**Kick-off memo: folding camera quadcopter**

Retailers ask us for an FPV-style camera quadcopter for beginners. They will fly it indoors and in gardens in calm, dry weather, film as they go, and carry it in a jacket or school bag. We plan 60,000 a year.

**What it must do**
- Take-off mass under 250 g, so that it stays in drone class C0.
- Folded, with nothing removed, fit a box of 200 x 130 x 115 mm.
- Hover for 10 minutes on a charge. Full-throttle lift at least 1.4 times the weight.
- Send live 720p video from a forward camera that the pilot can tilt in flight from level to at least 70° down within 2 s. Slack must not make the picture jump.
- Hold its place over the ground, and sense obstacles ahead and on both sides.
- Look like an FPV craft, with a lit face that shows which way it points.

**Use and abuse**
- 0 to 40 °C.
- A hard landing puts five times the craft's weight on any one foot.
- Propellers must give way when they strike something.
- The motors must stop from the handset, and also from the craft without relying on firmware.
- The user changes the battery without tools and cannot put it in the wrong way.

**What it must work with**
- Our 2.4 GHz handset: 100 m control range, 50 m for video, in the open.
- The micro-USB B lead and 5 V, 1 A supply packed with our other models.

**Who builds it**
We make radio-controlled models, with our own toolroom, plastics shop, press and wire shop, electronics line, printing and hand assembly. Regular suppliers cover castings, turned and machined parts, extrusions, rubber, foam, fasteners, motors, cells and electronic modules. The design should suit long runs on our own lines, with assembly by hand tools.

The designer's answer:

**What the brief comes down to**

Four things pull against each other: large rotors for flight time, a small folded box, low mass, and feet that survive beginners. I budget 161 g. Adding up the pieces gives nearer 181 g, an estimate still to be weighed, so I size loads with 181 g, or 1.78 N. One foot then sees 5 x 1.78 = 9 N.

**Rotors that hover on 20 W**

The rotors are 124 mm across and should hover on about 20 W. A 1.8 Ah, 3.7 V cell holds 6.7 Wh; 80% of that lasts 16 minutes. Rotors of 65 mm would fold more easily, but hover power rises as the diameter falls: 20 x 124/65 = 38 W, or 8.4 minutes. They miss the target.

Each rotor is driven directly by a 1503 brushless motor of 3,500 rpm/V. Its torque constant is 60/(2π x 3,500) = 2.7 mN·m/A, so the 9 mN·m peak takes 3.3 A of its 3.5 A. At 9,000 rpm it needs 9,000/3,500 + 3.3 x 0.25 = 3.4 V. That leaves 0.3 V for losses in cell and bridge. I expect about 2.8 N from all four.

Each blade swings on its own M2 shoulder screw, so it yields when it strikes something. Spin opens it. The shoulder seats on the bell and leaves 0.2 mm of end play. The blades are PA6-GF30, for stiffness in a section 1.1 to 1.3 mm thick over most of their length.

**Four arms past one body**

The front and rear hinges are 89.5 mm apart. Arms at one height would have to lie end to end when folded, and with 20 mm motor pods that allows only 35 mm each. The front rotor's axis would then stand 28 + 35 cos 31° = 58 mm from the middle, inside its own 62 mm radius, so the blades would cut the body.

I therefore set the rear arms 26 mm higher, and the folded arms pass over one another. The front arm can be 71 mm long and the rear one 74 mm. Folded, the front blades lie about 3 mm below the rear arms.

In flight the front tip circle passes 2.4 mm from the corner of the hinge block. The tips run only about 0.2 mm above the block's top, so this gap in plan matters.

**Hinges that need no lock**

Thrust acts along the hinge axis and cannot fold an arm. In flight the main load on the fold is the rotor's reaction, 9 mN·m at most. A locking lever would add pieces to hold almost nothing. Two ridges on the arm's eye click into a 0.55 mm deep groove in a sprung tab of the canopy instead, one when open and one when folded. I estimate 0.12 N·m or more, to be tested.

The eye turns on a 5 mm post. One screw from below draws the canopy down on the post and traps the eye with 0.1 mm of end play.

**Shells split by the way they face**

At 60,000 a year the shells, arms and covers are injection moulded in ABS, mostly with 1.0 to 1.2 mm walls and 1° of draft. Plastic also lets the 31 mm wire antenna work inside the canopy.

One upper shell with the face in it would need large slides, because the eyes, sensor window and camera recess open forwards while the canopy draws upwards. I make the nose a separate piece, drawn forwards. Two screws, four tabs and a peg of the canopy locate it.

The craft stands on hollow legs under the front motors and on two fins of the chassis.

**A battery that goes in one way**

The pack slides in from the tail on a 20° slope. Its bevelled lower edges match the bay, so it enters only one way up. A 16 x 1.4 mm tongue latches it. About 4 N on the thumb pad frees it, which stresses the root to 4 x 22.7/5.2 = 17 MPa. The charger and its micro-USB socket sit in the pack, behind a bulkhead from the cell.

**Tilting the camera without slack**

A servo beside the head on the tilt axis needs 16 mm of width, where the caps are 6.3 mm deep. I put a 2 g servo behind the face and drive the head 1:1 through a wire link.

A torsion spring keeps the link taut. Wound 130° at level, it gives about 0.81 x 2.27 = 1.8 N·mm, and about 0.7 N·mm at 80° down. The 4 g head, with its weight some 5 mm off the axis, needs 0.2 N·mm. The servo is rated at 10 N·mm. Its gears' friction holds the angle.

**Boards, sensors and leads**

The flight board is level above the battery, on a moulded deck. It carries four sensorless motor bridges, the radio and the main switch. A bought video module takes both cameras; the second looks down to hold position. Infrared sensors face forwards and to each side, and each eye has a lamp.

Three 24 AWG leads run inside each arm, up through its eye close to the hinge axis, and through a fork that grips their sleeve. Folding therefore does not pull on the plugs.

The power key works the main switch through a latch chip, without firmware. The handset can also shut the bridges.

The motors can draw 14 A and the rest about 1 A. That would use all of a 15 A battery connector, which could overheat and start a fire. I use a 20 A one, which also covers the cell's limit of 10 x 1.8 = 18 A. Its blades are 0.8 mm thick, where 15 A ones have 0.6 mm, so at full rating both carry 8.3 A/mm².

The motors have no fuses. A blocked one can draw up to 4.2/0.25 = 16.8 A from a full cell, yet at half throttle it takes only 16.8/4 = 4.2 A from the cell, which a fuse would pass. Its winding then carries 8.4 A. A comparator on a 10 mΩ shunt in each bridge therefore latches the bridge off, without its controller, once the winding's pulses have passed 6 A for 0.3 s. By then a blocked motor has taken at most 16.8² x 0.25 x 0.3 = 21 J, which warms its 5.2 g stator by about 10 K. I estimate that a free rotor drops below 6 A within 0.15 s of starting, to be tested. The shunt costs a little lift: it takes 3.3 x 0.01 = 0.03 V of the 0.3 V left for losses.

**Assembly and service**

Motors go into the arms first, then leads and covers. Camera, nose and deck are built as groups. Deck, nose and arms go into the chassis from above, and the flight board's plugs are reached from there. The canopy then comes down over them and is held by the four hinge screws. Blades and battery follow. The same four screws open the craft for repair.

**Check against the brief**

- Mass under 250 g: met, at 161 g budgeted and about 181 g estimated. Class C0 also caps level speed at 19 m/s and height at 120 m; firmware limits for both are still to be set.
- Folded size: met, at about 178 x 113 x 103 mm, once the loose blades are laid back along the arms.
- Ten minutes: 16 on paper, to be tested.
- Lift: 2.8/1.78 = 1.6 times the weight by estimate, to be tested. It falls as the cell empties. The 0.27 V left allows at most 0.27/15 = 18 mΩ in the cell and the supply path that the motors share, and less once each bridge's own drop at 3.3 A is taken off; the real resistances must be added up.
- 720p video: the camera gives it; the Wi-Fi module's supplier must confirm that it goes out live.
- Tilt: met, 80° in 80/60 = 1.3 s at the servo's stated speed. Freedom from jumps is to be tested.
- Position hold and obstacle sensing: fitted, to be tested.
- Lit face: met, by two lamps facing forwards and none at the tail.
- 0 to 40 °C: within reach of ABS; heat on the flight board, the cell's output at 0 °C and its charging at 40 °C are to be tested.
- Hard landing: to be tested. The leg sees 7 MPa and the front arm 18 MPa. The hinge post would see 9 x 72/13.4 = 48 MPa if it stood alone, too much for ABS, so it depends on the canopy holding its top, with 0.15 mm of play a side. That shared load and the rear fins are not worked out, and must be before release; the post may have to be thicker.
- Yielding propellers: met, each blade can swing back 128°.
- Stopping from handset and craft: both provided; the handset's stop is to be tested.
- Battery change without tools, one way only: met, by the thumb latch and 2.2 mm bevels.
- Handset and ranges: to be tested.
- Charging lead and supply: met, by a micro-USB B socket and 5 V, 1 A charger.
- 60,000 a year: moulded pieces and bought modules suit it, but mould cavities, cycle times and assembly hours must be worked out.

One weak spot could still start a fire. On a full cell, a motor blocked below 6/16.8 = 36% throttle stays under its trip, with up to 6² x 0.25 = 9 W in its windings and 6 A in its 3 A plug, and relies on its bridge's controller to shut off. Each bridge therefore needs a second, slower trip just above the motor's 3.5 A, also without the controller, which isn't in the model yet. Tests with rotors held at low throttle must then show that this is safe before release, and tests at higher throttle that the first trip works.

A weak spot I accept: the camera is not stabilised.

design.py (build123d, millimetres) builds the pieces and their assembly, and ends with product, the parts list, where each made piece names the folder of its shop programs. Its other words: bodies: what moves as one, the first standing still; joins: how the copies of a body hold; joints: a tree, each at 0 in the pose drawn; stops: copies that meet at the end of a range; loops: pins that close a linkage; followers: pushed along until they touch; springs: their two ends; cables: drawn only; order: each copy with the way it comes from, and how far; show: about six seconds of the product at work; limbs: a latch, tab or flap that bends as part of its piece; yearly: how many are made in a year; spec: the ratings, loads, sizes and flows of such a product; drives: what moves each axis; tools: tool points with their payload; balances: it walks, flies, swims or balances. Part 1 of 3:

FILE: design.py
import math
from functools import cache

from build123d import *

# The nose points to -y, the craft's left side to +x.

WALL, SMALL_WALL = 1.0, 1.2  # of the shells, and of the small mouldings
DRAFT, RIB_DRAFT, SHUT_OFF = 1.0, 0.7, 3.5  # degrees: walls, ribs, and edges where the mould halves meet
GATE_FLAT = 0.4  # room for the stub of a gate on a piece that sits in a pocket
PLAY = 0.15  # a side, between mouldings that move
LEAD_IN = 0.3  # at the mouths of pockets and the tips of pins
UP = (Align.CENTER, Align.CENTER, Align.MIN)
DOWN = (Align.CENTER, Align.CENTER, Align.MAX)
SIDES = (1, -1)

# Thread-forming screws for plastics
SCREW_D, SCREW_L, SCREW_PILOT, SCREW_CLEAR, SCREW_WELL, BOSS_D = 1.7, 5, 1.35, 2.0, 3.6, 3.6
BOARD_SCREW_L = 8
HINGE_SCREW_D, HINGE_SCREW_L, HINGE_PILOT, HINGE_CLEAR, HINGE_WELL, HINGE_SEAT = 2, 14, 1.6, 2.2, 4.4, 1.4

# Arms: hinge's y, underside of the root, hinge to rotor, sweep away from the fold, start, bottom and top of the deep section
HINGE_X = 28
ARMS = {"front": dict(y=-48, z=32, length=71, sweep=31, step=11, bottom=-5, top=7.7, fold_way=1),
        "rear": dict(y=41.5, z=58, length=74, sweep=36, step=23, bottom=-3, top=8.8, fold_way=-1)}
FOLDED = 82  # from square to the body
ARM_W, ROOT_H, STEP_RUN, ARM_EDGE_R = 10.6, 7, 6, 2
EYE_D, POD_D, POD_BLEND_R, POD_SEAT, POD_FLOOR_T = 11.5, 20, 22, 4.8, 1.2
POST_D, POST_SPIGOT, HINGE_BOSS_D, CHANNEL_START, ROOT_WALL = 5, 1.1, 7.1, 3.6, 2
STOP_ANGLE, STOP_H = 66, 2.3
END_PLAY = 0.1  # the eye is trapped between the chassis's land and the canopy's boss
LEAD_SLOT, POD_SLOT = (1.6, 3.9), (2.6, 3.9)
LEAD_R, POD_LEAD_R = 4.55, 6.6
# A fork beside each hinge grips the motor leads in their sleeve: its place from the hinge, the sleeve's height and slope
FORK, FORK_SLOT, FORK_DEPTH, FORK_RISE, SLEEVE_L, SLEEVE_WALL = (-6.7, 8.4), 1.7, 2.7, 2, 3.6, 0.4
FORK_Z, FORK_SLOPE = {"front": 44.3, "rear": 66.3}, {"front": 0, "rear": 0.5}
# Over the insulation: 0.75 mm2 silicone for the supply, 24 AWG fine-strand FEP for the motors
SUPPLY_WIRE, MOTOR_WIRE, MOTOR_WIRE_PITCH, SIGNAL_WIRE, FLEX_T, LED_PITCH = 2.3, 1.1, 1.2, 0.6, 0.2, 2.5
COVER_START, COVER_CUP_H = 8, 2.5
PEG_TOP, PEG_FOOT, PEG_SHIFT = (6.2, 9.6), (4, 6.4), (1.8, 1.1)
SLOT_H, HINGE_BOSS_Z = ROOT_H + 2 * PLAY, PLAY + ROOT_H + END_PLAY

# Arm detent: two ridges with straight flanks on the arm's eye click into a groove in a preloaded tab of the canopy
TAB_GAP, TAB_T, TAB_TAPER, TAB_W, TAB_TIP, TAB_ROOT, TAB_WEB_Y, TAB_SWING = 0.1, 1.2, 1.1, 9.4, 2, 11.6, 2.5, 4.6
DETENT_CREST, DETENT_FLANK, DETENT_DEPTH, DETENT_PRELOAD, DETENT_TOP, GROOVE_TOP = 0.7, 45, 0.55, 0.15, 3.7, 4.6
TAB_FACE = EYE_D / 2 + TAB_GAP
NOTCH_HALF = TAB_FACE + DETENT_DEPTH + 0.2

# Motor 1503, from the top of its bell
BELL_D, BELL_H, BELL_TOP, MAGNET_BORE, MOTOR_H, SHAFT_D = 18, 6.7, 1.2, 15.4, 9.5, 2
MOTOR_BASE_D, MOTOR_BASE_H, MOTOR_PILOT_D, MOTOR_PCD, MOTOR_SCREW_D, MOTOR_SCREW_L = 14, 2.1, 4.8, 10, 1.6, 3
WINDING_Z = 2.3

# Blade: station, leading edge's y and z, trailing edge's y and z, thickness
PIVOT_R, HUB_D, HUB_H, HUB_LIFT = 5.25, 6, 4.5, 0.1
BLADE = [(2.4, 1.8, 2.6, -1.8, 2.0, 2.0), (5, 3.7, 3.6, -3.9, 1.3, 1.7), (8.5, 5.1, 4.6, -5.9, 0.7, 1.5), (13, 6.0, 5.2, -7.5, 0.5, 1.3),
         (20, 5.6, 5.1, -9.0, 0.5, 1.3), (28, 4.7, 4.6, -9.7, 0.5, 1.2), (36, 3.7, 4.0, -9.5, 0.7, 1.2), (44, 2.5, 3.6, -8.5, 1.0, 1.2),
         (51, 1.3, 3.2, -6.8, 1.5, 1.1), (56.5, 0, 3.0, -4.6, 2.2, 1.1)]
# Its aerofoil: camber, the land at both edges, and at each share of the chord the share of the thickness over that land
CAMBER, BLADE_EDGE = 0.05, 0.3
AEROFOIL = [(0, 0), (0.01, 0.55), (0.04, 0.85), (0.12, 0.97), (0.32, 1), (0.6, 0.95), (0.88, 0.78), (0.96, 0.5), (1, 0)]  # full toward the tail
PIN_HEAD_D, PIN_HEAD_H, PIN_D, PIN_L, PIN_THREAD, PIN_PITCH, PIN_THREAD_L = 4, 1.0, 2.8, 3.7, 2, 0.4, 2.5
PIN_RELIEF = 0.45  # the bell's holes are counterbored past the thread's run-out
CROSS_L, CROSS_W, CROSS_DEPTH = 2.2, 0.5, 0.7

# Rotors: arm, side, hand (1 anticlockwise from above), the bell's heading, and the two blades' headings
ROTORS = {"front left": ("front", 1, -1, 47, (81, 264)), "front right": ("front", -1, 1, 90, (127, 285)),
          "rear left": ("rear", 1, 1, 138, (170, 334)), "rear right": ("rear", -1, -1, 101, (53, 244))}

# How far each blade swings from its heading until it meets the other
SWINGS = {"front left": ([-166, 94], [-169, 91]), "front right": ([-165, 95], [-143, 117]),
          "rear left": ([-160, 100], [-144, 116]), "rear right": ([-84, 176], [-95, 165])}

# Canopy: station, half width, shoulder, crown, fullness, lean
CANOPY = [(-78, 19.8, 55, 89.2, 6, 4.6), (-65, 20.9, 57, 98.1, 3.9, 3), (-52, 21.5, 60, 102.6, 2.9, 1.5), (-39, 21.7, 60, 102.8, 2.6, 1),
          (-26, 21.8, 60, 100.2, 2.6, 1), (-13, 22.4, 60, 95.8, 2.6, 1), (0, 23.2, 60, 90, 2.6, 1), (13, 23.2, 60, 83, 2.7, 1),
          (26, 22.4, 58, 75.6, 2.9, 1), (40, 21.5, 56, 68.6, 3.3, 1), (54, 20.8, 54, 63.6, 3.8, 1)]
CANOPY_SKIRT_Z, TAIL_Y = 34, 52.5
FRONT_SEAM_Z, REAR_SEAM_Z, WAIST_Z = ARMS["front"]["z"] + ROOT_H + PLAY, ARMS["rear"]["z"] - PLAY, 64
SEAM = [(-90, FRONT_SEAM_Z), (-21.5, FRONT_SEAM_Z), (-6, WAIST_Z), (13, WAIST_Z), (27, REAR_SEAM_Z), (70, REAR_SEAM_Z)]
CHEEK_PANEL = [(-30.5, 30), (-30.3, 63), (-29.5, 65.5), (-27, 67), (-6, 68.5), (-2, 60), (-2, 30)]
CHEEK_PANEL_X, CHEEK_FLARE, CHEEK_BEVEL = 23.6, 1.5, 5
# Tongues on the chassis stand inside the canopy's rim: the canopy's inner face, y and the seam's height
TONGUES, SEAM_TONGUE_H = [(22.0, 7, WAIST_Z), (21.9, 12, WAIST_Z), (21.6, 20, 60.9), (21.1, -26, FRONT_SEAM_Z)], 2
# Hinge blocks: plan, how far each side leans in up to the eaves and bevels in above them, top
BLOCKS = {"front": dict(plan=[(17, -55.6), (28, -55.6), (32.6, -53.4), (35, -48.8), (35, -40), (24, -31), (17, -31)], lean=[0] * 7, bevel=[2.2, 2.4, 2.8, 1.6, 1.4, 1.4, 0], top=48),
          "rear": dict(plan=[(6, 28.5), (33, 31), (35, 33), (35, 45), (31.5, 48.6), (9, 49.4)], lean=[0, 0, 0, 0, 0.8, 12.2], bevel=[2.2, 2.2, 1.2, 1.8, 2, 2.2], top=73.6)}
BLOCK_EAVES, REAR_JAMB_X = 2.2, 24
ZIGZAG = {"front": [(25.5, -49), (28, -47.5), (25.5, -43.5), (28, -41.5), (24.6, -37.2)], "rear": [(24.5, 34.5), (27.5, 35.5), (24.5, 38.5), (27.5, 40), (24.5, 43)]}
BLOCK_BORDER = [(24.4, -34.9), (32.2, -41.3), (32.2, -47.5)]
GROOVE_W, GROOVE_DEPTH = 0.6, 0.3
BROW_LINE = [(7.9, -76), (6, -62.5)]
VISOR_LINE = [(14.2, -70), (14.2, -57), (11.5, -51.5), (5, -49)]
VENTS, VENT_W = [((13.5, 8), (19, 11.5)), ((14, 15.5), (19, 20))], 2.2
PORT_Y, PORT_D, PORT_NECK_D, PORT_X = -1, 8, 5.6, 23.3
PORT_NECK_L, SIDE_SENSOR = 1.8, (5, 5, 1.4)

# Face: its side view, the flat middle and the sweep of its sides
FACE = [(-63.6, 36), (-73.1, 74), (-74.9, 100)]
FACE_FLAT, FACE_SWEEP, FACE_T = 7.5, 0.22, 1.4
EYE_CORNERS, EYE_CORNER_R, EYE_RIM_W, EYE_RIM_T, EYE_DISH = [(4.2, 85.2), (18.2, 75.6), (13.2, 92.4)], 1.6, 1.3, 1.0, 1.8
EYE_LED = (11.6, 85.6)
LED_D, LED_FLANGE_D = 3, 3.8
WINDOW_W, WINDOW_H, WINDOW_Z, WINDOW_Y, APERTURE_D = 14.4, 8, 78.6, -72.6, 4.2
RECESS_W, RECESS_TOP, RECESS_BOTTOM, RECESS_Y = 30, 73, 45.5, -64.5
BROW_PLATE, LOUVRE_Z = [(5.6, 88), (8.3, 92.4)], 90.2
LIP_W, LIP_H, LIP_Y = 24, 2.6, -66
NOSE_SCREWS, LUG_T, GUSSET_X = [(s * 12, -49.5) for s in SIDES], 1.2, 9.7
# A peg of the canopy drops through an eye behind the brow, and four tabs (x, z, length) lie against its sides
BROW_PEG_Y, BROW_EYE_Z, BROW_EYE_W, BROW_EYE_T = -68, 89, 8, 1.4
NOSE_TABS = [(18.4, 68, 4), (19.6, 47, 5)]

# Camera head, about its tilt axis
TILT_Y, TILT_Z, TILT_RANGE = -79.3, 59, 80
HEAD_W, HEAD_TOP, HEAD_BOTTOM, HEAD_CORNER = 27.6, 12, -9.5, 3.5
HEAD_FACE_Y, HEAD_SPLIT_Y, HEAD_BACK_Y = -8.7, -3.5, 8.5
HEAD_SHOULDER = [(-1.8, 9.7), (0.8, 11.3)]
LENS, LENS_RING_D, LENS_BORE_D, LENS_D, PUPIL_D = (5.4, -0.8), 13.6, 11, 6.4, 3
DUMMY_LENS, DUMMY_D, FINDER, FINDER_SIZE = (-6.4, -0.5), 8.4, (4.8, 8.3), (9, 3.8)
MIC_DIMPLES = [(10.6, -6.4), (11.5, -5.2)]
CAP_D, CAP_IN_X, CAP_OUT_X, CAP_BEVEL, TAIL_H, TAIL_X = 13.8, 14.1, 20.4, 1.1, 10, 19
TRUNNION_D, CAP_SCREW_X = 3, 17.1
CAMERA_CUBE = 8
FLEX_SLOT, FLEX_HEAD_Z, FLEX_NOSE_Z = (7, 1.6), -3, 8

# Tilt servo and its parallel linkage
SERVO_Y, SERVO_SIZE, SERVO_X, SERVO_SHAFT_DROP = -57.5, (16, 8.2, 16), -4.5, 4
CRANK_R, LINK_D, LINK_X, LINK_LEG, HORN_X, HORN_T, SPLINE_D = 3.4, 0.8, -14.9, 3, -16.1, 1.4, 2.8
LINK_TAKE_UP = 0.2  # the link is so much shorter than its holes are apart: the spring draws out their play
KEEPER = (3, -3, 4)  # a rib in each cap beside the link's elbow: its height over the axis, and its ends
CRANK = (CRANK_R * math.sin(math.radians(TILT_RANGE / 2)), CRANK_R * math.cos(math.radians(TILT_RANGE / 2)))
SERVO_Z = TILT_Z + SERVO_SHAFT_DROP - SERVO_SIZE[2] / 2
SERVO_BACK = SERVO_Y + SERVO_SIZE[1] / 2
CLAMP_PITCH = SERVO_SIZE[2] + BOSS_D + 0.4

# A torsion spring on the left trunnion keeps the link taut. One leg lies on the keeper rib, the other on the head's peg,
# which a stop in the cap holds wound until the servo takes over; angles as in the cap
SPRING_WIRE, SPRING_R, SPRING_PITCH, SPRING_TURNS, SPRING_X = 0.3, 2, 0.4, 7, 14.7
SPRING_ENDS, SPRING_LEGS, SPRING_PRELOAD = (214, 356), (4.6, 3.7), 130
SPRING_WRAP = 360 * SPRING_TURNS + SPRING_ENDS[1] - SPRING_ENDS[0]
SPRING_PEG_D, SPRING_PEG_AT, SPRING_PEG_TOP, PEG_STOP_ANGLE = 1.4, 3.6, 15.6, 260
SPRING_SEAT_X, SPRING_SEAT_D = 17.9, 5  # crossed ribs at the trunnion's root seat the coil, and so keep its leg on the peg

# Chassis: the belly slopes with the battery, from the heel at the tail
FLOOR_Z, BOW_Y, BOW_X, CHIN_Y, CHIN_X, BOW_JAMB_X = 27.5, -55.6, 22.2, -58, 15.3, 25
HEEL, PACK_SLOPE = (16.2, 31.3, 12), 20
CREASE = [(23.6, -11, 28.5), (21.7, 36.5, 51)]
RIDGE_TOP = (23.7, -0.5, WAIST_Z)
RIDGE_Y = -15.5
FIN, FIN_X, FIN_TOE = [(9, 21), (21.5, 0), (28.5, 0)], 13, 2.5
STERN_STEP, CHIN_TAB_X, CHIN_TAB_H = 4.7, 6.5, 6
FRONT_CHEEK = [(21, BOW_Y), (BOW_JAMB_X + 1, BOW_Y), (31.5, -52.6), (34, -48), (34, -41), (31, -38), (21, -38)]
REAR_CHEEK = [(20.4, 29.85), *BLOCKS["rear"]["plan"][1:5], (20.4, 49)]
REAR_CHEEK_Z = 54.7

# Battery pack, in a frame at the heel with y out of the tail
PACK_W, PACK_H, PACK_L, PACK_GAP, PACK_WALL = 27, 19, 66, 0.25, 1.1
PACK_KEY, PACK_NOSE = 2.2, (1.2, 2)  # its lower edges are bevelled, so that it enters one way up; its nose tapers so much over so far
PACK_Z, BAY_END = WALL + PACK_GAP, -PACK_L - 1.2
PACK_TOP, PACK_SPLIT = PACK_Z + PACK_H, 17.5
DIRECTOR_W, DIRECTOR_H = 0.5, 0.3  # the ridge on the tray's rim that the ultrasonic weld melts
GRIP_W, GRIP_FOOT_W, GRIP_L, GRIP_TOP, GRIP_BOTTOM = 36.5, 31.5, 4.4, 22.5, 0.5
TONGUE_W, TONGUE_T, TONGUE_ROOT, TONGUE_TIP, TONGUE_SLIT, TONGUE_SILL = 16, 1.4, -17, 7, 1.2, 16.5
BARB_Y, BARB_H, BARB_L = -WALL - 0.1, 1.25, 4.5  # its square face stands behind the stern's wall
CELL, CELL_Y = (24, 51, 15), -29.8
PLUG, PLUG_WINDOW, PLUG_FLOAT, PLUG_TAIL = (12, 4.4, 6), (10.5, 5.5), 0.25, 5
CONTACT, CONTACT_FUNNEL = (0.8, 6, 3), 0.6  # a blade's thickness, reach from the stop wall and height; the flare of its slot
SOCKET_FACE = SMALL_WALL + 0.1 - PACK_L
SOCKET_BACK = SOCKET_FACE + PLUG[1]
PLUG_Z = USB_Z = PACK_SPLIT - 3
CHARGER, CHARGER_Y, BULKHEAD_Y = (23, 5, 0.9), 0.3, -3.6
USB_OPENING = 8  # for a micro-USB B socket

# Boards
BOARD_Z, BOARD_T, DECK_Z = 57.2, 1, 55.2
BOARD_TOP = BOARD_Z + BOARD_T
BOARD_HOLES = [(s * 17, y) for y in (-9, 24) for s in SIDES]
BOARD_X, BOARD_FRONT, BOARD_CORNER_R, BOARD_HOLE_D = 19.7, -26, 1, 2.2
BOARD_OUTLINE = [(BOARD_X, BOARD_FRONT), (BOARD_X, 29), (17.5, 31), (17.5, 46.5)]
BOARD_PINS, DOWEL_D, DOWEL_HOLE_D = [(17, -13.5), (-17, 28.5)], 1.5, 1.8
BRIDGE_Y, PHASE_INSET = {"front": 1.1, "rear": 14.1}, 2
SUPPLY_Y, SUPPLY_PITCH, ANTENNA_PAD = -23.4, 4.8, (-11.3, 42)
# JST SH top-entry sockets of 1 mm pitch: x, y, poles
SOCKETS = {"servo": (-14.5, -16.2, 3), "obstacle": (-9.5, -9.4, 3), "video": (14, -18.6, 4), "eyes": (9.5, -9.4, 4), "side sensors": (0, -8, 6)}
SH_Y, SH_DEPTH, SH_SOCKET_H, SH_MATED_H = 0.45, 2.9, 4.25, 6.3
# JST EH three-pole top-entry sockets for the motors
EH_PITCH, EH_SOCKET, EH_Y, EH_MATED_H = 2.5, (10, 3.8, 6), 0.3, 8.1
DECK_X, DECK_REAR_Y, DECK_WINDOW, STOP_T, STOP_FOOT, DECK_SKIRT_L, DECK_SPIGOT = 14.95, 30, (19, 36), 1.4, 8.5, 13, 0.6
BAROMETER = (10.2, 28.7)
VIDEO_Y, VIDEO_Z, VIDEO_SIZE, VIDEO_PITCH = -37, 33.5, (30, 17, 1), 25
VIDEO_PINS = [(s * VIDEO_PITCH / 2, VIDEO_Y - 5.5) for s in SIDES]
DOWN_CAMERA_Y = -51
# The button's bore takes the stem of a 6 x 6 tactile switch of the PTS645 pattern
KEY_Y, KEY_CASE, KEY_H, KEY_STEM_D, KEY_TRAVEL, BUTTON_D, BUTTON_FLANGE_D, BUTTON_TOP = 41, (6, 6, 3.4), 7, 3.5, 0.25, 6, 7.6, 67.8

PACK_PLACE = Pos(0, *HEEL[1:]) * Rot(-PACK_SLOPE, 0, 0)
TILT_PLACE = Pos(0, TILT_Y, TILT_Z)
SPRING_PLACE = TILT_PLACE * Rot(0, 90, 0)


# ---------------------------------------------------------------- shapes that several pieces use

def tan(degrees):
    return math.tan(math.radians(degrees))


def polar(r, degrees):
    return r * math.cos(math.radians(degrees)), r * math.sin(math.radians(degrees))


def front_view(y):
    """A plane at y with x to the right and z up; its normal points forward."""
    return Plane.XZ.offset(-y)


def rear_view(y):
    """A plane at y with x to the left and z up; its normal points to the rear."""
    return Plane((0, y, 0), x_dir=(-1, 0, 0), z_dir=(0, 1, 0))


def mirrored(half):
    """The whole of a symmetric outline from its points with x > 0."""
    return [*half, *[(-x, y) for x, y in reversed(half)]]


def pair(solid):
    return [solid, solid.mirror(Plane.YZ)]


def inset(points, by):
    """A polygon's corners with each side moved inward; by is one distance, or one for each side."""
    corners = [Vector(p) for p in points]
    sides = list(zip(corners, corners[1:] + corners[:1]))
    turn = math.copysign(1, sum(a.cross(b).Z for a, b in sides))
    normals = [Vector(0, 0, turn).cross(b - a).normalized() for a, b in sides]
    moves = by if isinstance(by, (list, tuple)) else [by] * len(corners)
    moved = []
    for k, corner in enumerate(corners):
        m, n, p, q = normals[k - 1], normals[k], moves[k - 1], moves[k]
        area = m.cross(n).Z
        moved.append((corner.X + (p * n.Y - q * m.Y) / area, corner.Y + (q * m.X - p * n.X) / area))
    return moved


def stacked(*levels):
    """A solid with straight sides through outlines, each (plane, corners) or (plane, corners, corner radius)."""
    wires = []
    for plane, corners, *radius in levels:
        face = Face(Wire.make_polygon(corners))
        wires.append(plane * (face.fillet_2d(radius[0], face.vertices()) if radius else face).outer_wire())
    return Solid.make_loft(wires, ruled=True)


def rectangle(w, h, x=0, y=0):
    return [(x - w / 2, y - h / 2), (x + w / 2, y - h / 2), (x + w / 2, y + h / 2), (x - w / 2, y + h / 2)]


def across(side_view, half=60):
    """A side view (y, z) drawn out across the craft."""
    with BuildPart() as p:
        with BuildSketch(Plane.YZ):
            Polygon(*side_view, align=None)
        extrude(amount=half, both=True)
    return p.part


def rib(plane, corners, height, draft=RIB_DRAFT):
    """An outline on a plane, raised along its normal with draft."""
    return stacked((plane, corners), (plane.offset(height), inset(corners, abs(height) * tan(draft))))


def boss(tip, toward_root, length, d=BOSS_D):
    """A round boss or a core pin with draft, given by the middle of its free end."""
    return Solid.make_cone(d / 2, d / 2 + length * tan(RIB_DRAFT), length, Plane(tip, z_dir=toward_root))


def pin(start, way, d, length):
    return Solid.make_cylinder(d / 2, length, Plane(start, z_dir=way))


def dowel(tip, toward_root, length, d=DOWEL_D):
    """A locating pin with a lead-in at its tip."""
    with BuildPart() as p:
        add(boss(tip, toward_root, length, d))
        chamfer(p.edges().filter_by(GeomType.CIRCLE).sort_by(SortBy.RADIUS)[0], LEAD_IN)
    return p.part


def funnel(mouth, inward, d):
    """The lead-in of a round hole."""
    return Solid.make_cone(d / 2 + LEAD_IN, d / 2 - 0.1, LEAD_IN + 0.1, Plane(mouth, z_dir=inward))


def pocket(mouth, corners, depth):
    """A pocket with a lead-in, sunk from a plane against its normal."""
    return stacked((mouth, inset(corners, -LEAD_IN)), (mouth.offset(-LEAD_IN), corners), (mouth.offset(-depth), corners))


def guide(tip, corners, length):
    """A rib with a lead-in round its tip, given on the plane of that tip; its root lies against the normal."""
    return stacked((tip, inset(corners, LEAD_IN)), (tip.offset(-2 * LEAD_IN), corners), (tip.offset(-length), inset(corners, -length * tan(RIB_DRAFT))))


def sector(r0, r1, a0, a1, z0, z1, lean=0):
    with BuildPart() as p:
        with BuildSketch(Plane.XZ.rotated((0, 0, a0))):
            Polygon((r0, z0), (r1, z0), (r1 - lean, z1), (r0 + lean, z1), align=None)
        revolve(axis=Axis.Z, revolution_arc=a1 - a0)
    return p.part


def line_band(points, width, z0, z1):
    """A line of that width in plan, drawn out from z0 to z1."""
    with BuildPart() as p:
        with BuildSketch(Plane.XY.offset(z0)):
            for a, b in zip(points, points[1:]):
                SlotCenterPoint(((a[0] + b[0]) / 2, (a[1] + b[1]) / 2), b, width)
        extrude(amount=z1 - z0)
    return p.part


def facet(a, b, c):
    """The plane through three points of the body's left side, facing outward."""
    normal = (Vector(b) - Vector(a)).cross(Vector(c) - Vector(a))
    return Plane(a, z_dir=normal * math.copysign(1, normal.X))


def both_sides(*planes):
    return [Plane((s * p.origin.X, p.origin.Y, p.origin.Z), z_dir=(s * p.z_dir.X, p.z_dir.Y, p.z_dir.Z)) for p in planes for s in SIDES]


def faceted(planes, wall=0):
    """What lies behind all these planes, each moved in by the wall."""
    with BuildPart() as p:
        with Locations((0, 0, 35)):
            Box(70, 170, 80)
        for plane in planes:
            split(bisect_by=plane.offset(-wall), keep=Keep.BOTTOM)
    return p.part


def at_hinges(solid, end):
    """Both copies of a feature drawn about the left hinge's axis, with y the way that the arm folds and z = 0 on the lower cheek."""
    arm = ARMS[end]
    handed = solid if arm["fold_way"] > 0 else solid.mirror(Plane.XZ)
    return pair(handed.moved(Location((HINGE_X, arm["y"], arm["z"] - PLAY))))


# ---------------------------------------------------------------- canopy and nose

def arch(row, steps=10):
    """Points (x, z) of a canopy section, from the left skirt to the crown."""
    _, half, shoulder, crown, fullness, lean = row
    skirt = [(half + (shoulder - z) * tan(DRAFT), z) for z in (CANOPY_SKIRT_Z, (CANOPY_SKIRT_Z + shoulder) / 2)]
    points = []
    for k in range(steps + 1):
        c, s = polar(1, 90 * k / steps)
        r = (abs(c) ** fullness + s ** fullness) ** (-1 / fullness)
        rise = r * s
        points.append((r * c * (half - (crown - shoulder) * tan(DRAFT) * rise - lean * rise ** 2), shoulder + (crown - shoulder) * rise))
    return skirt + points


@cache
def dome(wall=0):
    """The canopy's smooth body, or the room that a wall leaves in it."""
    arches = [[Vector(x, row[0], z) for x, z in arch(row)] for row in CANOPY]
    sections = []
    for i, points in enumerate(arches):
        before, after, moved = arches[max(i - 1, 0)], arches[min(i + 1, len(arches) - 1)], []
        for k, point in enumerate(points):
            along = (points[k + 1] - points[max(k - 1, 0)]).normalized() if k + 1 < len(points) else Vector(-1, 0, 0)
            outward, run = Vector(along.Z, 0, -along.X), after[k] - before[k]
            moved.append(point - outward * wall * math.hypot(1, run.dot(outward) / run.Y))
        moved[0] = Vector(moved[0].X, moved[0].Y, CANOPY_SKIRT_Z - wall)
        whole = moved + [Vector(-p.X, p.Y, p.Z) for p in moved[-2::-1]]
        steps = [0, 2, *range(4, len(whole)), len(whole) + 1, len(whole) + 3]
        sections.append(Wire([Edge.make_spline(whole, parameters=steps), Edge.make_line(whole[-1], whole[0])]))
    return Solid.make_loft(sections)


@cache
def ahead_of_face(depth=0):
    """All that lies ahead of the face, or of a surface so deep behind it."""
    sections = []
    for x in (-40, -FACE_FLAT, FACE_FLAT, 40):
        low, middle, high = [Vector(x, y + depth + (abs(x) - FACE_FLAT) * FACE_SWEEP, z) for y, z in FACE]
        corners = [high, Vector(x, high.Y - 0.5, 130), Vector(x, -120, 130), Vector(x, -120, 20), Vector(x, low.Y + 4, 20), low]
        sections.append(Wire([Edge.make_three_point_arc(low, middle, high), *[Edge.make_line(a, b) for a, b in zip(corners, corners[1:])]]))
    return Solid.make_loft(sections, ruled=True)


def below_seam(lift=0):
    return across([*[(y, z + lift) for y, z in SEAM], (SEAM[-1][0], -20), (SEAM[0][0], -20)])


def behind_tail(wall=0):
    y = TAIL_Y - wall
    return across([(y + 20 * tan(3), REAR_SEAM_Z - 20), (y - 30 * tan(3), REAR_SEAM_Z + 30), (80, REAR_SEAM_Z + 30), (80, REAR_SEAM_Z - 20)])


def hinge_block(end, wall=0):
    """The left block over a hinge, or the room in it, which opens into the body."""
    block = BLOCKS[end]
    base, eaves = (FRONT_SEAM_Z if end == "front" else REAR_SEAM_Z) - 1 - wall, block["top"] - BLOCK_EAVES - wall * 0.5
    foot = [wall * (1.4 if lean > 5 else 1) for lean in block["lean"]]
    waist = [a + lean + (eaves - base) * tan(DRAFT) for a, lean in zip(foot, block["lean"])]
    crown = [a + bevel * (1 - wall * 0.25) + 0.1 for a, bevel in zip(waist, block["bevel"])]
    return stacked(*[(Plane.XY.offset(z), inset(block["plan"], by)) for z, by in ((base, foot), (eaves, waist), (block["top"] - wall, crown))])


def rear_slot(grow=0):
    """The rear arm's slot, about the left hinge."""
    jamb, gate = REAR_JAMB_X - HINGE_X - grow, NOTCH_HALF + SMALL_WALL + grow
    corners = [(-11, -gate), (20, -gate - 2), (20, 20), (jamb + 1.2, 20), (jamb - 0.3, gate), (-11, gate)]
    return rib(Plane.XY.offset(SLOT_H + grow), corners, -SLOT_H - 1 - grow, -SHUT_OFF)


def cheek_panel():
    """The raised flat panel ahead of the seam on the left side."""
    lean = Plane((CHEEK_PANEL_X + WAIST_Z * tan(DRAFT), 0, 0), x_dir=(tan(CHEEK_FLARE), 1, 0), z_dir=(1, -tan(CHEEK_FLARE), tan(DRAFT)))
    return stacked((lean, CHEEK_PANEL), (lean.offset(-1.8), inset(CHEEK_PANEL, [-CHEEK_BEVEL] * 4 + [-1] * 3)))


def port_hole(grow=0):
    return pin((-40, PORT_Y, WAIST_Z), (1, 0, 0), PORT_NECK_D + 0.1 + 2 * grow, 80)


def port_seats(grow=0):
    return pair(pin((PORT_X - grow, PORT_Y, WAIST_Z), (1, 0, 0), PORT_D + 0.2 + 2 * grow, 3))


def vents():
    return [slot for vent in VENTS for slot in pair(line_band(vent, VENT_W, 66, 100))]


def panel_lines():
    """Grooves on the brow, the zigzags on the hinge blocks, and the border round the front ones."""
    with BuildPart() as p:
        add([line_band(mirrored(line), GROOVE_W, 80, 110) for line in (BROW_LINE, VISOR_LINE)])
        add(dome(GROOVE_DEPTH), mode=Mode.SUBTRACT)
    lines = [(line, BLOCKS[end]["top"]) for end, line in (*ZIGZAG.items(), ("front", BLOCK_BORDER))]
    return [*p.part.solids(), *[s for line, top in lines for s in pair(line_band(line, GROOVE_W, top - GROOVE_DEPTH, top + 1))]]


def detent_outline(crest, height, back=0):
    """A ridge in plan that points to -x: its crest's radius, its height, and how far its flanks are set back."""
    half, foot = DETENT_CREST / 2 - back / tan(DETENT_FLANK), DETENT_CREST / 2 + (height - back) / tan(DETENT_FLANK)
    return [(-crest, -half), (height - crest, -foot), (height - crest, foot), (-crest, half)]


def hinge_fittings(end):
    """The screw's boss and the grooved detent tab that hang in the left hinge block."""
    roof = BLOCKS[end]["top"] - WALL / 2 - ARMS[end]["z"] + PLAY
    with BuildPart() as p:
        add(rib(Plane.XY.offset(TAB_TIP), rectangle(TAB_T, TAB_W, -TAB_FACE - TAB_T / 2), roof - TAB_TIP, -TAB_TAPER))
        chamfer(p.faces().sort_by(Axis.Z)[0].edges().sort_by(Axis.X)[-1], LEAD_IN)
        with BuildSketch(Plane.XY.offset(TAB_TIP)):
            Polygon(*detent_outline(TAB_FACE + DETENT_DEPTH, 1, DETENT_PRELOAD), align=None)
        extrude(amount=GROOVE_TOP - TAB_TIP, mode=Mode.SUBTRACT)
        add([rib(Plane.XY.offset(TAB_ROOT), rectangle(4.6, WALL, -TAB_FACE + 1.9, s * TAB_WEB_Y), roof - TAB_ROOT, -RIB_DRAFT) for s in SIDES])
        add(boss((0, 0, HINGE_BOSS_Z), (0, 0, 1), roof - HINGE_BOSS_Z, HINGE_BOSS_D))
    return p.part


@cache
def make_canopy():
    with BuildPart() as fittings:
        add([copy for end in ARMS for copy in at_hinges(hinge_fittings(end), end)])
        add(boss((0, KEY_Y, BUTTON_TOP - 3.5), (0, 0, 1), 8, BUTTON_D + 2.5))  # button's guide
        peg_tip = (0, BROW_PEG_Y, BROW_EYE_Z - BROW_EYE_T - 1.2)
        add(dowel(peg_tip, (0, 0, 1), 12, BOSS_D) - boss((0, BROW_PEG_Y, peg_tip[2] + 8), (0, 0, -1), 8, SCREW_PILOT))  # brow's peg
        add(dome(WALL / 2).fuse(*pair(hinge_block("front", WALL / 2)), *pair(hinge_block("rear", WALL / 2)), below_seam()), mode=Mode.INTERSECT)
    with BuildPart() as p:
        add(dome())
        add(pair(cheek_panel()))
        add([*pair(hinge_block("front")), *pair(hinge_block("rear"))])
        add(dome(WALL) - behind_tail(WALL), mode=Mode.SUBTRACT)
        add([*pair(hinge_block("front", WALL)), *pair(hinge_block("rear", WALL))], mode=Mode.SUBTRACT)
        for cut in (below_seam(), ahead_of_face(FACE_T), behind_tail(), at_hinges(rear_slot(), "rear")):
            add(cut, mode=Mode.SUBTRACT)
        add(fittings.part)
        add(panel_lines(), mode=Mode.SUBTRACT)
        add([*vents(), port_hole(), *port_seats(), pin((0, KEY_Y, 60), (0, 0, 1), BUTTON_D + 0.5, 20)], mode=Mode.SUBTRACT)
        for end in ARMS:
            add(at_hinges(pin((0, 0, SLOT_H + POST_SPIGOT), (0, 0, -1), POST_D + 2 * PLAY, POST_SPIGOT + PLAY), end), mode=Mode.SUBTRACT)
            add(at_hinges(pin((0, 0, SLOT_H), (0, 0, 1), HINGE_PILOT, 6.2), end), mode=Mode.SUBTRACT)
    return p.part


def face_y(x, z):
    """Where the face lies at x and z."""
    (y0, z0), (y1, z1), (y2, z2) = FACE
    slope, bow = (y1 - y0) / (z1 - z0), ((y2 - y1) / (z2 - z1) - (y1 - y0) / (z1 - z0)) / (z2 - z0)
    return y0 + (z - z0) * (slope + bow * (z - z1)) + max(abs(x) - FACE_FLAT, 0) * FACE_SWEEP


def eye_seat():
    """The plane that the left eye's rim lies on, and the rim's corners in it."""
    a, b, c = [Vector(x, face_y(8, z) + (x - 8) * FACE_SWEEP + 0.5, z) for x, z in EYE_CORNERS]
    seat = Plane(a, x_dir=b - a, z_dir=(b - a).cross(c - a))
    return seat, [tuple(seat.to_local_coords(v))[:2] for v in (a, b, c)]


def led_y():
    return face_y(*EYE_LED) + 5.4


def eye_dish(wall=0):
    """The dish inside the left eye's rim, or the pad round it."""
    seat, corners = eye_seat()
    mouth = inset(corners, EYE_RIM_W - wall * 0.1)
    return stacked((seat.offset(0.1), mouth, 0.7), (seat.offset(-EYE_DISH - wall), inset(mouth, 1.5 - wall * 0.9), 0.4))


def window_pocket(wall=0):
    mouth = rectangle(WINDOW_W + 0.5 + 2 * wall, WINDOW_H + 0.5 + 2 * wall, 0, WINDOW_Z)
    return stacked((front_view(-77), mouth, 1.7 + wall), (front_view(WINDOW_Y + WALL + wall), inset(mouth, 0.15), 1.6 + wall))


def recess(wall=0):
    """The camera's recess with the pockets for the caps' tails, or the box round them."""
    tall = RECESS_TOP - RECESS_BOTTOM
    well = inset(rectangle(RECESS_W, tall, 0, RECESS_BOTTOM + tall / 2), -wall)
    pockets = rectangle(2 * (TAIL_X + PLAY - bool(wall) * 0.05), TAIL_H + 2 * PLAY + 2 * wall, 0, TILT_Z)
    back, mouth = front_view(RECESS_Y + wall), front_view(-78)
    return [stacked((back, well, 2 + wall), (mouth, inset(well, -0.25), 2.25 + wall)), stacked((back, pockets), (mouth, inset(pockets, -0.2)))]


def nose_floor():
    """The floor under the face with its two lugs."""
    plan = mirrored([(19.2, -68), (19, BOW_Y + 1), (15, BOW_Y + 1), (14.4, -47), (9.6, -47), (9, BOW_Y - 1)])
    with BuildPart() as p:
        with BuildSketch(Plane.XY.offset(FRONT_SEAM_Z)):
            Polygon(*plan, align=None)
        extrude(amount=3, dir=(0, 0, 1))
        split(bisect_by=Plane((0, NOSE_SCREWS[0][1], FRONT_SEAM_Z + LUG_T), z_dir=(0, tan(0.6), 1)), keep=Keep.BOTTOM)
    return p.part


def nose_lip():
    root = rectangle(LIP_W + 3, LIP_H, 0, FRONT_SEAM_Z + LIP_H / 2)
    return stacked((front_view(LIP_Y + 4), root), (front_view(LIP_Y), inset(root, [0, 3, 0.8, 3])))


def nose_gusset():
    """A rib from the recess's wall out along the left lug."""
    root, top, toe = RECESS_Y - WALL, RECESS_BOTTOM + 4, NOSE_SCREWS[0][1] - 2
    foot = FRONT_SEAM_Z + LUG_T / 2
    return stacked((front_view(root), rectangle(WALL + 0.1, top - foot, GUSSET_X, (top + foot) / 2)), (front_view(toe), rectangle(WALL - 0.1, LUG_T, GUSSET_X, foot + LUG_T / 2)))


def brow_hole():
    """The hole in the brow's eye."""
    top, d = (0, BROW_PEG_Y, BROW_EYE_Z + 0.1), BOSS_D + 2 * PLAY
    return pin(top, (0, 0, -1), d, BROW_EYE_T + 0.2) + funnel(top, (0, 0, -1), d)


def clamp_screws():
    return [(SERVO_X, SERVO_BACK, SERVO_Z + s * CLAMP_PITCH / 2) for s in SIDES]


@cache
def make_nose():
    seat, corners = eye_seat()
    back, led = RECESS_Y + WALL, (EYE_LED[0], led_y(), EYE_LED[1])
    with BuildPart() as behind:
        add(recess(WALL))
        add([nose_floor(), *pair(nose_gusset())])
        add([window_pocket(WALL), *pair(eye_dish(WALL))])
        add(pair(boss((led[0], led[1] - 1, led[2]), (0, -1, 0), 3.5, LED_D + 1.9)))
        add([boss(tip, (0, -1, 0), SERVO_BACK - back + 3) for tip in clamp_screws()])
        # The eye for the canopy's peg, and the tabs that locate in its sides
        root = face_y(0, BROW_EYE_Z)
        add(rib(front_view(root), rectangle(BROW_EYE_W, BROW_EYE_T, 0, BROW_EYE_Z - BROW_EYE_T / 2), root - BROW_PEG_Y - BROW_EYE_W / 2) - brow_hole())
        for x, z, length in NOSE_TABS:
            add(pair(guide(rear_view(face_y(x, z) + 3.5), rectangle(WALL - 0.1, length, x, z), 4)))
        add(ahead_of_face(FACE_T / 2), mode=Mode.SUBTRACT)
    with BuildPart() as p:
        add(dome())
        add(ahead_of_face(FACE_T), mode=Mode.INTERSECT)
        add([ahead_of_face(), below_seam()], mode=Mode.SUBTRACT)
        add(behind.part)
        add(nose_lip() & ahead_of_face(FACE_T / 2))
        # Servo's cradle
        sx, sy, sz = SERVO_SIZE
        for s in SIDES:
            add(rib(front_view(back - 0.1), rectangle(SMALL_WALL, sz - 4, SERVO_X + s * 5, SERVO_Z), back - 0.1 - (SERVO_BACK - sy)))
            add(guide(rear_view(back + 5), rectangle(SMALL_WALL, 5, -SERVO_X + s * (sx + SMALL_WALL + 0.2) / 2, SERVO_Z - 4), 5.1))
        add(recess(), mode=Mode.SUBTRACT)
        add([pin(tip, (0, -1, 0), SCREW_PILOT, SCREW_L + 1) for tip in clamp_screws()], mode=Mode.SUBTRACT)
        # Eyes: the rim's seat, the dish, and the lamp's hole
        add(pair(stacked((seat.offset(2), inset(corners, -0.6), EYE_CORNER_R + 0.6), (seat, inset(corners, -0.05), EYE_CORNER_R + 0.05))), mode=Mode.SUBTRACT)
        add([*pair(eye_dish()), window_pocket()], mode=Mode.SUBTRACT)
        add(pair(pin(led, (0, -1, 0), LED_D + 0.1, 8) + funnel((led[0], led[1] - 0.9, led[2]), (0, -1, 0), LED_D + 0.1)), mode=Mode.SUBTRACT)
        add(pin((0, -76, WINDOW_Z), (0, 1, 0), APERTURE_D, 8), mode=Mode.SUBTRACT)
        (x0, z0), (x1, z1) = BROW_PLATE
        grooves = [[(x1, z1), (x0, z0), (-x0, z0), (-x1, z1)], [(s * (x0 + x1) / 2, LOUVRE_Z) for s in SIDES]]
        for groove in grooves:
            add(front_view(face_y(0, z0) + GROOVE_DEPTH) * line_band(groove, GROOVE_W, 0, 2), mode=Mode.SUBTRACT)
        with BuildSketch(front_view(back + 0.05)):
            with Locations(*[(s * CAP_SCREW_X, TILT_Z) for s in SIDES]):
                Circle(SCREW_CLEAR / 2)
            with Locations((LINK_X - 1.5, TILT_Z + KEEPER[0])):
                Rectangle(4.2, 2)  # link's slot, whose inner end keeps the link in the horn
            with Locations((LENS[0], TILT_Z + FLEX_NOSE_Z)):
                Rectangle(*FLEX_SLOT)  # flex cable's slot
        extrude(amount=WALL + 0.5, mode=Mode.SUBTRACT)
        add([pin((x, y, FRONT_SEAM_Z - 1), (0, 0, 1), SCREW_CLEAR, 4) for x, y in NOSE_SCREWS], mode=Mode.SUBTRACT)
    return p.part


def eye_place(side):
    seat = eye_seat()[0]
    if side > 0:
        return seat.location
    flip = lambda v: Vector(-v.X, v.Y, v.Z)
    return Plane(flip(seat.origin), x_dir=flip(seat.x_dir), z_dir=flip(seat.z_dir)).location


def eye_rim(side):
    with BuildPart() as p:
        corners = [(x, side * y) for x, y in eye_seat()[1]][::side]
        with BuildSketch() as rim:
            Polygon(*corners, align=None)
            fillet(rim.vertices(), EYE_CORNER_R)
            offset(amount=-EYE_RIM_W, mode=Mode.SUBTRACT)
        extrude(amount=EYE_RIM_T)
        fillet(p.faces().sort_by(Axis.Z)[-1].edges(), 0.3)
        split(bisect_by=Plane((rim.sketch.bounding_box().max.X - GATE_FLAT, 0, 0), z_dir=(-1, 0, 0)))
    return p.part


def make_left_eye():
    return eye_rim(1)


def make_right_eye():
    return eye_rim(-1)


def make_sensor_window():
    with BuildPart() as p:
        with BuildSketch():
            RectangleRounded(WINDOW_W - 2 * GATE_FLAT, WINDOW_H, 1.5)
            Circle(APERTURE_D / 2, mode=Mode.SUBTRACT)
        extrude(amount=SMALL_WALL)
    return p.part


def make_side_port():
    """A ribbed bezel that holds a side obstacle sensor; z = 0 under its flange."""
    bore, neck, dish = LED_D / 2 + 0.05, PORT_NECK_D / 2, 0.9
    with BuildPart() as p:
        with BuildSketch(Plane.XZ):
            Polygon((bore, LEAD_IN - PORT_NECK_L), (bore + LEAD_IN, -PORT_NECK_L), (neck - LEAD_IN, -PORT_NECK_L), (neck, LEAD_IN - PORT_NECK_L), (neck, 0), (PORT_D / 2, 0),
                    (PORT_D / 2, SMALL_WALL - 0.3), (PORT_D / 2 - 0.3, SMALL_WALL), (PORT_D / 2 - 0.9, SMALL_WALL), (PORT_D / 2 - 1.2, dish), (bore, dish), align=None)
        revolve(axis=Axis.Z)
        with BuildSketch(Plane.XY.offset(dish)):
            with PolarLocations(bore + 1, 4, 45):
                Rectangle(1.6, 0.8)
        extrude(amount=SMALL_WALL - dish)
    return p.part


# ---------------------------------------------------------------- chassis

FLANK = facet(*CREASE, RIDGE_TOP)
BILGE = facet(*CREASE, HEEL)
BELLY = Plane(HEEL, z_dir=(0, *polar(1, 270 - PACK_SLOPE)))
STERN = Plane(HEEL, z_dir=(0, *polar(1, -PACK_SLOPE)))
BOW_SIDE = Plane((BOW_X, 0, FLOOR_Z), z_dir=(1, 0, -tan(DRAFT)))
FLOOR = Plane((0, 0, FLOOR_Z), z_dir=(0, 0, -1))


def on_plane(plane, y, z):
    o, n = plane.origin, plane.z_dir
    return Vector(o.X - (n.Y * (y - o.Y) + n.Z * (z - o.Z)) / n.X, y, z)


def forward(y):
    return Plane((0, y, FLOOR_Z), z_dir=(0, -1, -tan(DRAFT)))


def tub(wall=0):
    """The chassis as one body before its seam is cut, or the room that a wall leaves in it."""
    if wall:
        lead = Plane((BOW_X, -3, FLOOR_Z), z_dir=(1, -0.2, -tan(DRAFT)))
    else:
        lead = facet(RIDGE_TOP, on_plane(FLANK, RIDGE_Y, FRONT_SEAM_Z), (BOW_X + 0.25, *SEAM[1]))
    with BuildPart() as p:
        add(faceted([*both_sides(BOW_SIDE, BILGE), FLOOR, forward(BOW_Y), Plane((0, 6, 0), z_dir=(0, 1, -tan(DRAFT)))], wall))
        add(faceted([*both_sides(FLANK, BILGE, lead), BELLY, STERN, forward(SEAM[1][0])], wall))
        add(faceted([*both_sides(FLANK, BILGE), BELLY.offset(-GRIP_TOP - PACK_GAP), STERN.offset(STERN_STEP), forward(20)], wall))
        chin = inset(rectangle(2 * CHIN_X, 12, 0, CHIN_Y + 6), wall)
        add(stacked((Plane.XY.offset(FLOOR_Z + wall), chin, 2 - wall), (Plane.XY.offset(FLOOR_Z + 20), inset(chin, -20 * tan(DRAFT)), 2.3 - wall)))
    return p.part


def fin():
    """The left fin, whose inner side closes to a narrow leading edge."""
    root, toe, heel = FIN
    edge = [on_plane(BILGE, *point) - Vector(WALL, 0, 0) for point in (root, toe)]
    wedge = facet(*edge, edge[0] + Vector(-1, 2.5, 0))
    return faceted([BILGE, Plane((FIN_X, 0, 0), z_dir=(-1, 0, -tan(DRAFT))), Plane((0, *toe), z_dir=(0, toe[1] - root[1], root[0] - toe[0])),
                    Plane(wedge.origin, z_dir=-wedge.z_dir), Plane((0, *heel), z_dir=(0, 1, -0.15)), Plane((0, 0, 0), z_dir=(0, 0, -1)),
                    Plane((0, toe[0] + FIN_TOE, 0), z_dir=(0, -1, -1.2)),
                    Plane(HEEL, z_dir=-BELLY.z_dir).offset(WALL / 2)])


def lower_cheek(end):
    plan, bottom = (FRONT_CHEEK, FLOOR_Z) if end == "front" else (REAR_CHEEK, REAR_CHEEK_Z)
    top = ARMS[end]["z"] - PLAY
    return rib(Plane.XY.offset(bottom), plan, top - bottom, -DRAFT)


def front_slot():
    """The notch in the bow's wall that the front arm's eye turns in, about the left hinge."""
    return rib(Plane.XY, rectangle(20, 2 * NOTCH_HALF), 12, -RIB_DRAFT)


def fork_post(end, foot):
    """The post that the leads' fork is cut in, from its top down to foot, about the left hinge."""
    top = FORK_Z[end] + FORK_RISE - ARMS[end]["z"] + PLAY
    return rib(Plane.XY.offset(top), rectangle(SMALL_WALL, FORK_SLOT + 2 * WALL, *FORK), foot - top, -RIB_DRAFT)


def hinge_socket(end):
    """Post, stop, the land that the eye rests on and the leads' fork, about the left hinge."""
    top, middle = SLOT_H + POST_SPIGOT, 180 + (FOLDED - ARMS[end]["sweep"]) / 2
    with BuildPart() as p:
        add(boss((0, 0, top), (0, 0, -1), top, POST_D))
        chamfer(p.edges().sort_by(Axis.Z)[-1], 0.3)
        add(sector(POST_D / 2 - 0.3, EYE_D / 2 - 0.1, middle - STOP_ANGLE / 2, middle + STOP_ANGLE / 2, 0, PLAY + STOP_H))
        Cylinder(EYE_D / 2 - 0.1, PLAY, align=UP)
        add(fork_post(end, -0.5))
    return p.part


def cheek_pocket():
    """The coring under the left front cheek."""
    plan = inset([(max(x, BOW_X - WALL), y) for x, y in FRONT_CHEEK], SMALL_WALL)
    depth = ARMS["front"]["z"] - PLAY - HINGE_SEAT - FLOOR_Z
    return rib(Plane.XY.offset(FLOOR_Z), plan, depth) - boss((HINGE_X, ARMS["front"]["y"], FLOOR_Z), (0, 0, 1), depth, HINGE_WELL + 2 * WALL)


def pack_way():
    """The room that the battery slides in, with the two corners that key it."""
    x, floor, key = PACK_W / 2 + PACK_GAP, PACK_Z - PACK_GAP, PACK_KEY + 0.15
    with BuildPart() as p:
        with BuildSketch(front_view(20)):
            Polygon(*mirrored([(x - key, floor), (x, floor + key), (x, PACK_TOP + PACK_GAP)]), align=None)
        extrude(amount=PACK_L + 20)
    return PACK_PLACE * p.part


def seam_tongues():
    """Ribs on the left wall that carry the canopy's rim and stand up inside it."""
    solids = []
    for x, y, z in TONGUES:
        solids += [guide(Plane.XY.offset(z + SEAM_TONGUE_H), rectangle(WALL, SMALL_WALL, x - PLAY - WALL / 2, y), z + SEAM_TONGUE_H - 12),
                   rib(Plane.XY.offset(z - 0.3), rectangle(3, SMALL_WALL - 0.2, x + 0.8, y), 12 - z, -RIB_DRAFT)]
    return solids

@cache
def make_chassis():
    down = (0, 0, -1)
    with BuildPart() as fittings:
        for x, y in BOARD_HOLES:
            s = math.copysign(1, x)
            add(dowel((x, y, DECK_Z + DECK_SPIGOT), down, DECK_Z - 10, BOSS_D))
            add(rib(Plane.XY.offset(10), rectangle(7, 1.6, x + s * 4, y), DECK_Z - 12))
            add(rib(Plane.XY.offset(10), rectangle(3.4, 1.5, s * (PACK_W / 2 + PACK_GAP + 1.5), y), 32 - y * tan(PACK_SLOPE)))
        add([boss((x, y, FRONT_SEAM_Z), down, 12) for x, y in NOSE_SCREWS])
        add([boss((s * VIDEO_PITCH / 2, VIDEO_Y, VIDEO_Z), down, 6) for s in SIDES])
        for x, y in VIDEO_PINS:
            add([boss((x, y, VIDEO_Z), down, 6, DOWEL_D + 1.1), dowel((x, y, VIDEO_Z + 1.5), down, 2)])
        add([copy for solid in seam_tongues() for copy in pair(solid)])
        add([copy for end in ARMS for copy in at_hinges(fork_post(end, -22), end)])
        add(rib(Plane.XY.offset(FLOOR_Z), rectangle(CAMERA_CUBE + 2.2, CAMERA_CUBE + 2.2, 0, DOWN_CAMERA_Y), 4))
        add(rib(Plane.XY.offset(BOARD_Z), rectangle(2 * HINGE_X, WALL, 0, KEY_Y + 4), -24, -RIB_DRAFT))  # bulkhead between the rear cheeks and under the power key
        add(pair(rib(Plane.XY.offset(BOARD_Z), rectangle(6, WALL, BOARD_X + 1.5, REAR_CHEEK[0][1] + 3.5), -34, -RIB_DRAFT)))  # ribs behind the rear cheeks
        add(pair(rib(Plane.XY.offset(WAIST_Z), rectangle(1.4, 6, PORT_X - 0.2, PORT_Y + 2), -38, -RIB_DRAFT)))  # pads behind the side ports
        add(tub(WALL / 2), mode=Mode.INTERSECT)
    with BuildPart() as p:
        add(tub())
        add(pair(fin()))
        add([*pair(lower_cheek("front")), *pair(lower_cheek("rear"))])
        add(pair(faceted([forward(BOW_Y), Plane((BOW_JAMB_X, 0, FRONT_SEAM_Z), z_dir=(1, 0, tan(DRAFT))), Plane((BOW_X - 2, 0, 0), z_dir=(-1, 0, 0)),
                          Plane((0, BOW_Y + 2, 0), z_dir=(0, 1, 0)), FLOOR.offset(-3)])))
        add(tub(WALL), mode=Mode.SUBTRACT)
        add(below_seam(), mode=Mode.INTERSECT)
        add([*at_hinges(front_slot(), "front"), pack_way()], mode=Mode.SUBTRACT)
        add(pair(cheek_pocket()), mode=Mode.SUBTRACT)
        add(fittings.part)
        add([port_hole(), *port_seats()], mode=Mode.SUBTRACT)
        add(pair(rib(Plane.XY.offset(FRONT_SEAM_Z - CHIN_TAB_H), rectangle(WALL, 2, CHIN_TAB_X, CHIN_Y - 0.1), CHIN_TAB_H, -RIB_DRAFT)))
        for end in ARMS:
            add(at_hinges(hinge_socket(end), end))
            add(at_hinges(pin((0, 0, 0), down, HINGE_CLEAR, HINGE_SEAT) + boss((0, 0, 0), (0, 0, 1), 10, HINGE_CLEAR), end), mode=Mode.SUBTRACT)
            add(at_hinges(boss((0, 0, -HINGE_SEAT), down, 4, HINGE_WELL), end), mode=Mode.SUBTRACT)
            x, y, z = through_fork(end)
            add(pair(rib(Plane.XY.offset(z - FORK_DEPTH), rectangle(2, FORK_SLOT - 0.05, x, y), FORK_DEPTH + FORK_RISE + 0.3, -RIB_DRAFT)), mode=Mode.SUBTRACT)
        holes = [(*xy, FRONT_SEAM_Z) for xy in NOSE_SCREWS] + [(s * VIDEO_PITCH / 2, VIDEO_Y, VIDEO_Z) for s in SIDES]
        add([boss((x, y, z - SCREW_L), (0, 0, 1), SCREW_L, SCREW_PILOT - 0.1) for x, y, z in holes], mode=Mode.SUBTRACT)
        add([boss((x, y, BOARD_Z - BOARD_SCREW_L), (0, 0, 1), BOARD_SCREW_L, SCREW_PILOT - 0.1) for x, y in BOARD_HOLES], mode=Mode.SUBTRACT)
        # Downward camera's pocket and window
        add(pocket(Plane.XY.offset(FLOOR_Z + 4), rectangle(CAMERA_CUBE + 0.2, CAMERA_CUBE + 0.2, 0, DOWN_CAMERA_Y), 4 - WALL), mode=Mode.SUBTRACT)
        with Locations((0, DOWN_CAMERA_Y, FLOOR_Z + WALL)):
            Cylinder(LENS_D / 2 + 0.1, 4, mode=Mode.SUBTRACT)
        with Locations(*[(x, VIDEO_Y, FLOOR_Z) for x in (-7.5, -4.5, -1.5, 1.5, 4.5, 7.5)]):  # air inlets
            Box(1.4, 12, 4, mode=Mode.SUBTRACT)
    return p.part


DECK_REAR = Plane((0, DECK_REAR_Y, DECK_Z), z_dir=(0, 1, -tan(SHUT_OFF)))


def pack_plane(y, z, normal):
    """A plane across the craft, given in the pack's frame."""
    return Plane(PACK_PLACE * Plane((0, y, z), z_dir=(0, *normal)).location)


DECK_SIDES = both_sides(Plane((DECK_X, 0, DECK_Z), z_dir=(1, 0, -tan(DRAFT))))
BAY_ROOF = PACK_TOP + PACK_GAP


def deck_trough(wall=0):
    """The sloping trough between battery and flight board, or the room in it."""
    return faceted([pack_plane(0, BAY_ROOF, (0, -1)), pack_plane(BAY_END - STOP_T - 3 * wall, 0, (-1, 0)), *DECK_SIDES, DECK_REAR.offset(3 * wall),
                    Plane.XY.offset(DECK_Z + WALL + 3 * wall)], wall)


def deck_stop():
    """The wall that carries the bay plug, and the two skirts that brace it and guide the pack's nose."""
    roof = pack_plane(0, BAY_ROOF, (0, 1))
    cheek = Plane((PACK_W / 2 + PACK_GAP, 0, DECK_Z), z_dir=(1, 0, tan(0.5)))
    with BuildPart() as p:
        add(faceted([roof.offset(WALL / 2), pack_plane(BAY_END - STOP_T, 0, (-1, 0)), pack_plane(0, STOP_FOOT, (0, -1)), *DECK_SIDES,
                     pack_plane(BAY_END + 1, STOP_FOOT, (BAY_ROOF - STOP_FOOT, 1 - DECK_SKIRT_L))]))
        add(faceted([roof, pack_plane(BAY_END, 0, (-1, 0)), *both_sides(cheek)]), mode=Mode.SUBTRACT)
        with Locations(PACK_PLACE * Pos(0, BAY_END, PLUG_Z)):
            Box(PLUG_WINDOW[0], 6, PLUG_WINDOW[1], mode=Mode.SUBTRACT)
    return p.part


@cache
def make_battery_deck():
    with BuildPart() as p:
        add(deck_trough())
        add(deck_stop())
        with BuildSketch(Plane.XY.offset(DECK_Z)):
            for x, y in BOARD_HOLES:
                with Locations((math.copysign(abs(x) - 0.9, x), y + math.copysign(1.3, y))):
                    RectangleRounded(7.8, 8.6, 1.5)
        extrude(amount=WALL)
        add(deck_trough(WALL), mode=Mode.SUBTRACT)
        with BuildSketch():
            with Locations((0, sum(y for _, y in BOARD_HOLES) / len(BOARD_HOLES))):
                RectangleRounded(*DECK_WINDOW, 3)
        extrude(amount=DECK_Z, mode=Mode.SUBTRACT)
        # Spacers under the board, seats for the tips of the chassis's bosses, and the pins that locate the board
        with Locations(*[(x, y, DECK_Z) for x, y in BOARD_HOLES]):
            Cylinder(2.6, BOARD_Z - DECK_Z, align=UP)
            Cylinder(BOSS_D / 2 + 0.1, DECK_SPIGOT, align=UP, mode=Mode.SUBTRACT)
            Cylinder(SCREW_CLEAR / 2, 8, mode=Mode.SUBTRACT)
        add([dowel((x, y, BOARD_TOP + LEAD_IN), (0, 0, -1), BOARD_TOP - DECK_Z - WALL / 2) for x, y in BOARD_PINS])
    return p.part


def make_flight_board():
    with BuildPart() as p:
        with BuildSketch() as outline:
            Polygon(*mirrored(BOARD_OUTLINE), align=None)
            fillet(outline.vertices(), BOARD_CORNER_R)
            with Locations(*BOARD_HOLES):
                Circle(BOARD_HOLE_D / 2, mode=Mode.SUBTRACT)
            with Locations(*BOARD_PINS):
                Circle(DOWEL_HOLE_D / 2, mode=Mode.SUBTRACT)
        extrude(amount=BOARD_T)
    return p.part


def make_power_button():
    """z = 0 on the top of the key's stem."""
    top = BUTTON_TOP - BOARD_TOP - KEY_H
    with BuildPart() as p:
        with Locations((0, 0, -2.6)):
            Cone(BUTTON_D / 2, BUTTON_D / 2 - 0.08, top + 2.6, align=UP)
        fillet(p.edges().sort_by(Axis.Z)[-1], 0.6)
        with Locations((0, 0, -2.6)):
            Cylinder(BUTTON_FLANGE_D / 2, SMALL_WALL, align=UP)
        Cylinder(KEY_STEM_D / 2 + PLAY, 3, align=DOWN, mode=Mode.SUBTRACT)
        chamfer(p.faces().sort_by(Axis.Z)[0].edges().sort_by(SortBy.RADIUS)[0], 0.3)
    return p.part


# ---------------------------------------------------------------- battery pack

def pack_bevels():
    """The planes of the two keyed edges, and of the taper all round the nose."""
    taper, run = PACK_NOSE
    key = (PACK_W / 2, 0, PACK_Z + PACK_KEY), Vector(1, 0, -1).normalized()
    faces = [key, ((PACK_W / 2, 0, 0), Vector(1, 0, 0)), ((0, 0, PACK_TOP), Vector(0, 0, 1)), ((0, 0, PACK_Z), Vector(0, 0, -1))]
    nose = [Plane((x, run - PACK_L, z), z_dir=normal * run - Vector(0, taper, 0)) for (x, _, z), normal in faces]
    return [*both_sides(Plane(key[0], z_dir=key[1]), *nose[:2]), *nose[2:]]
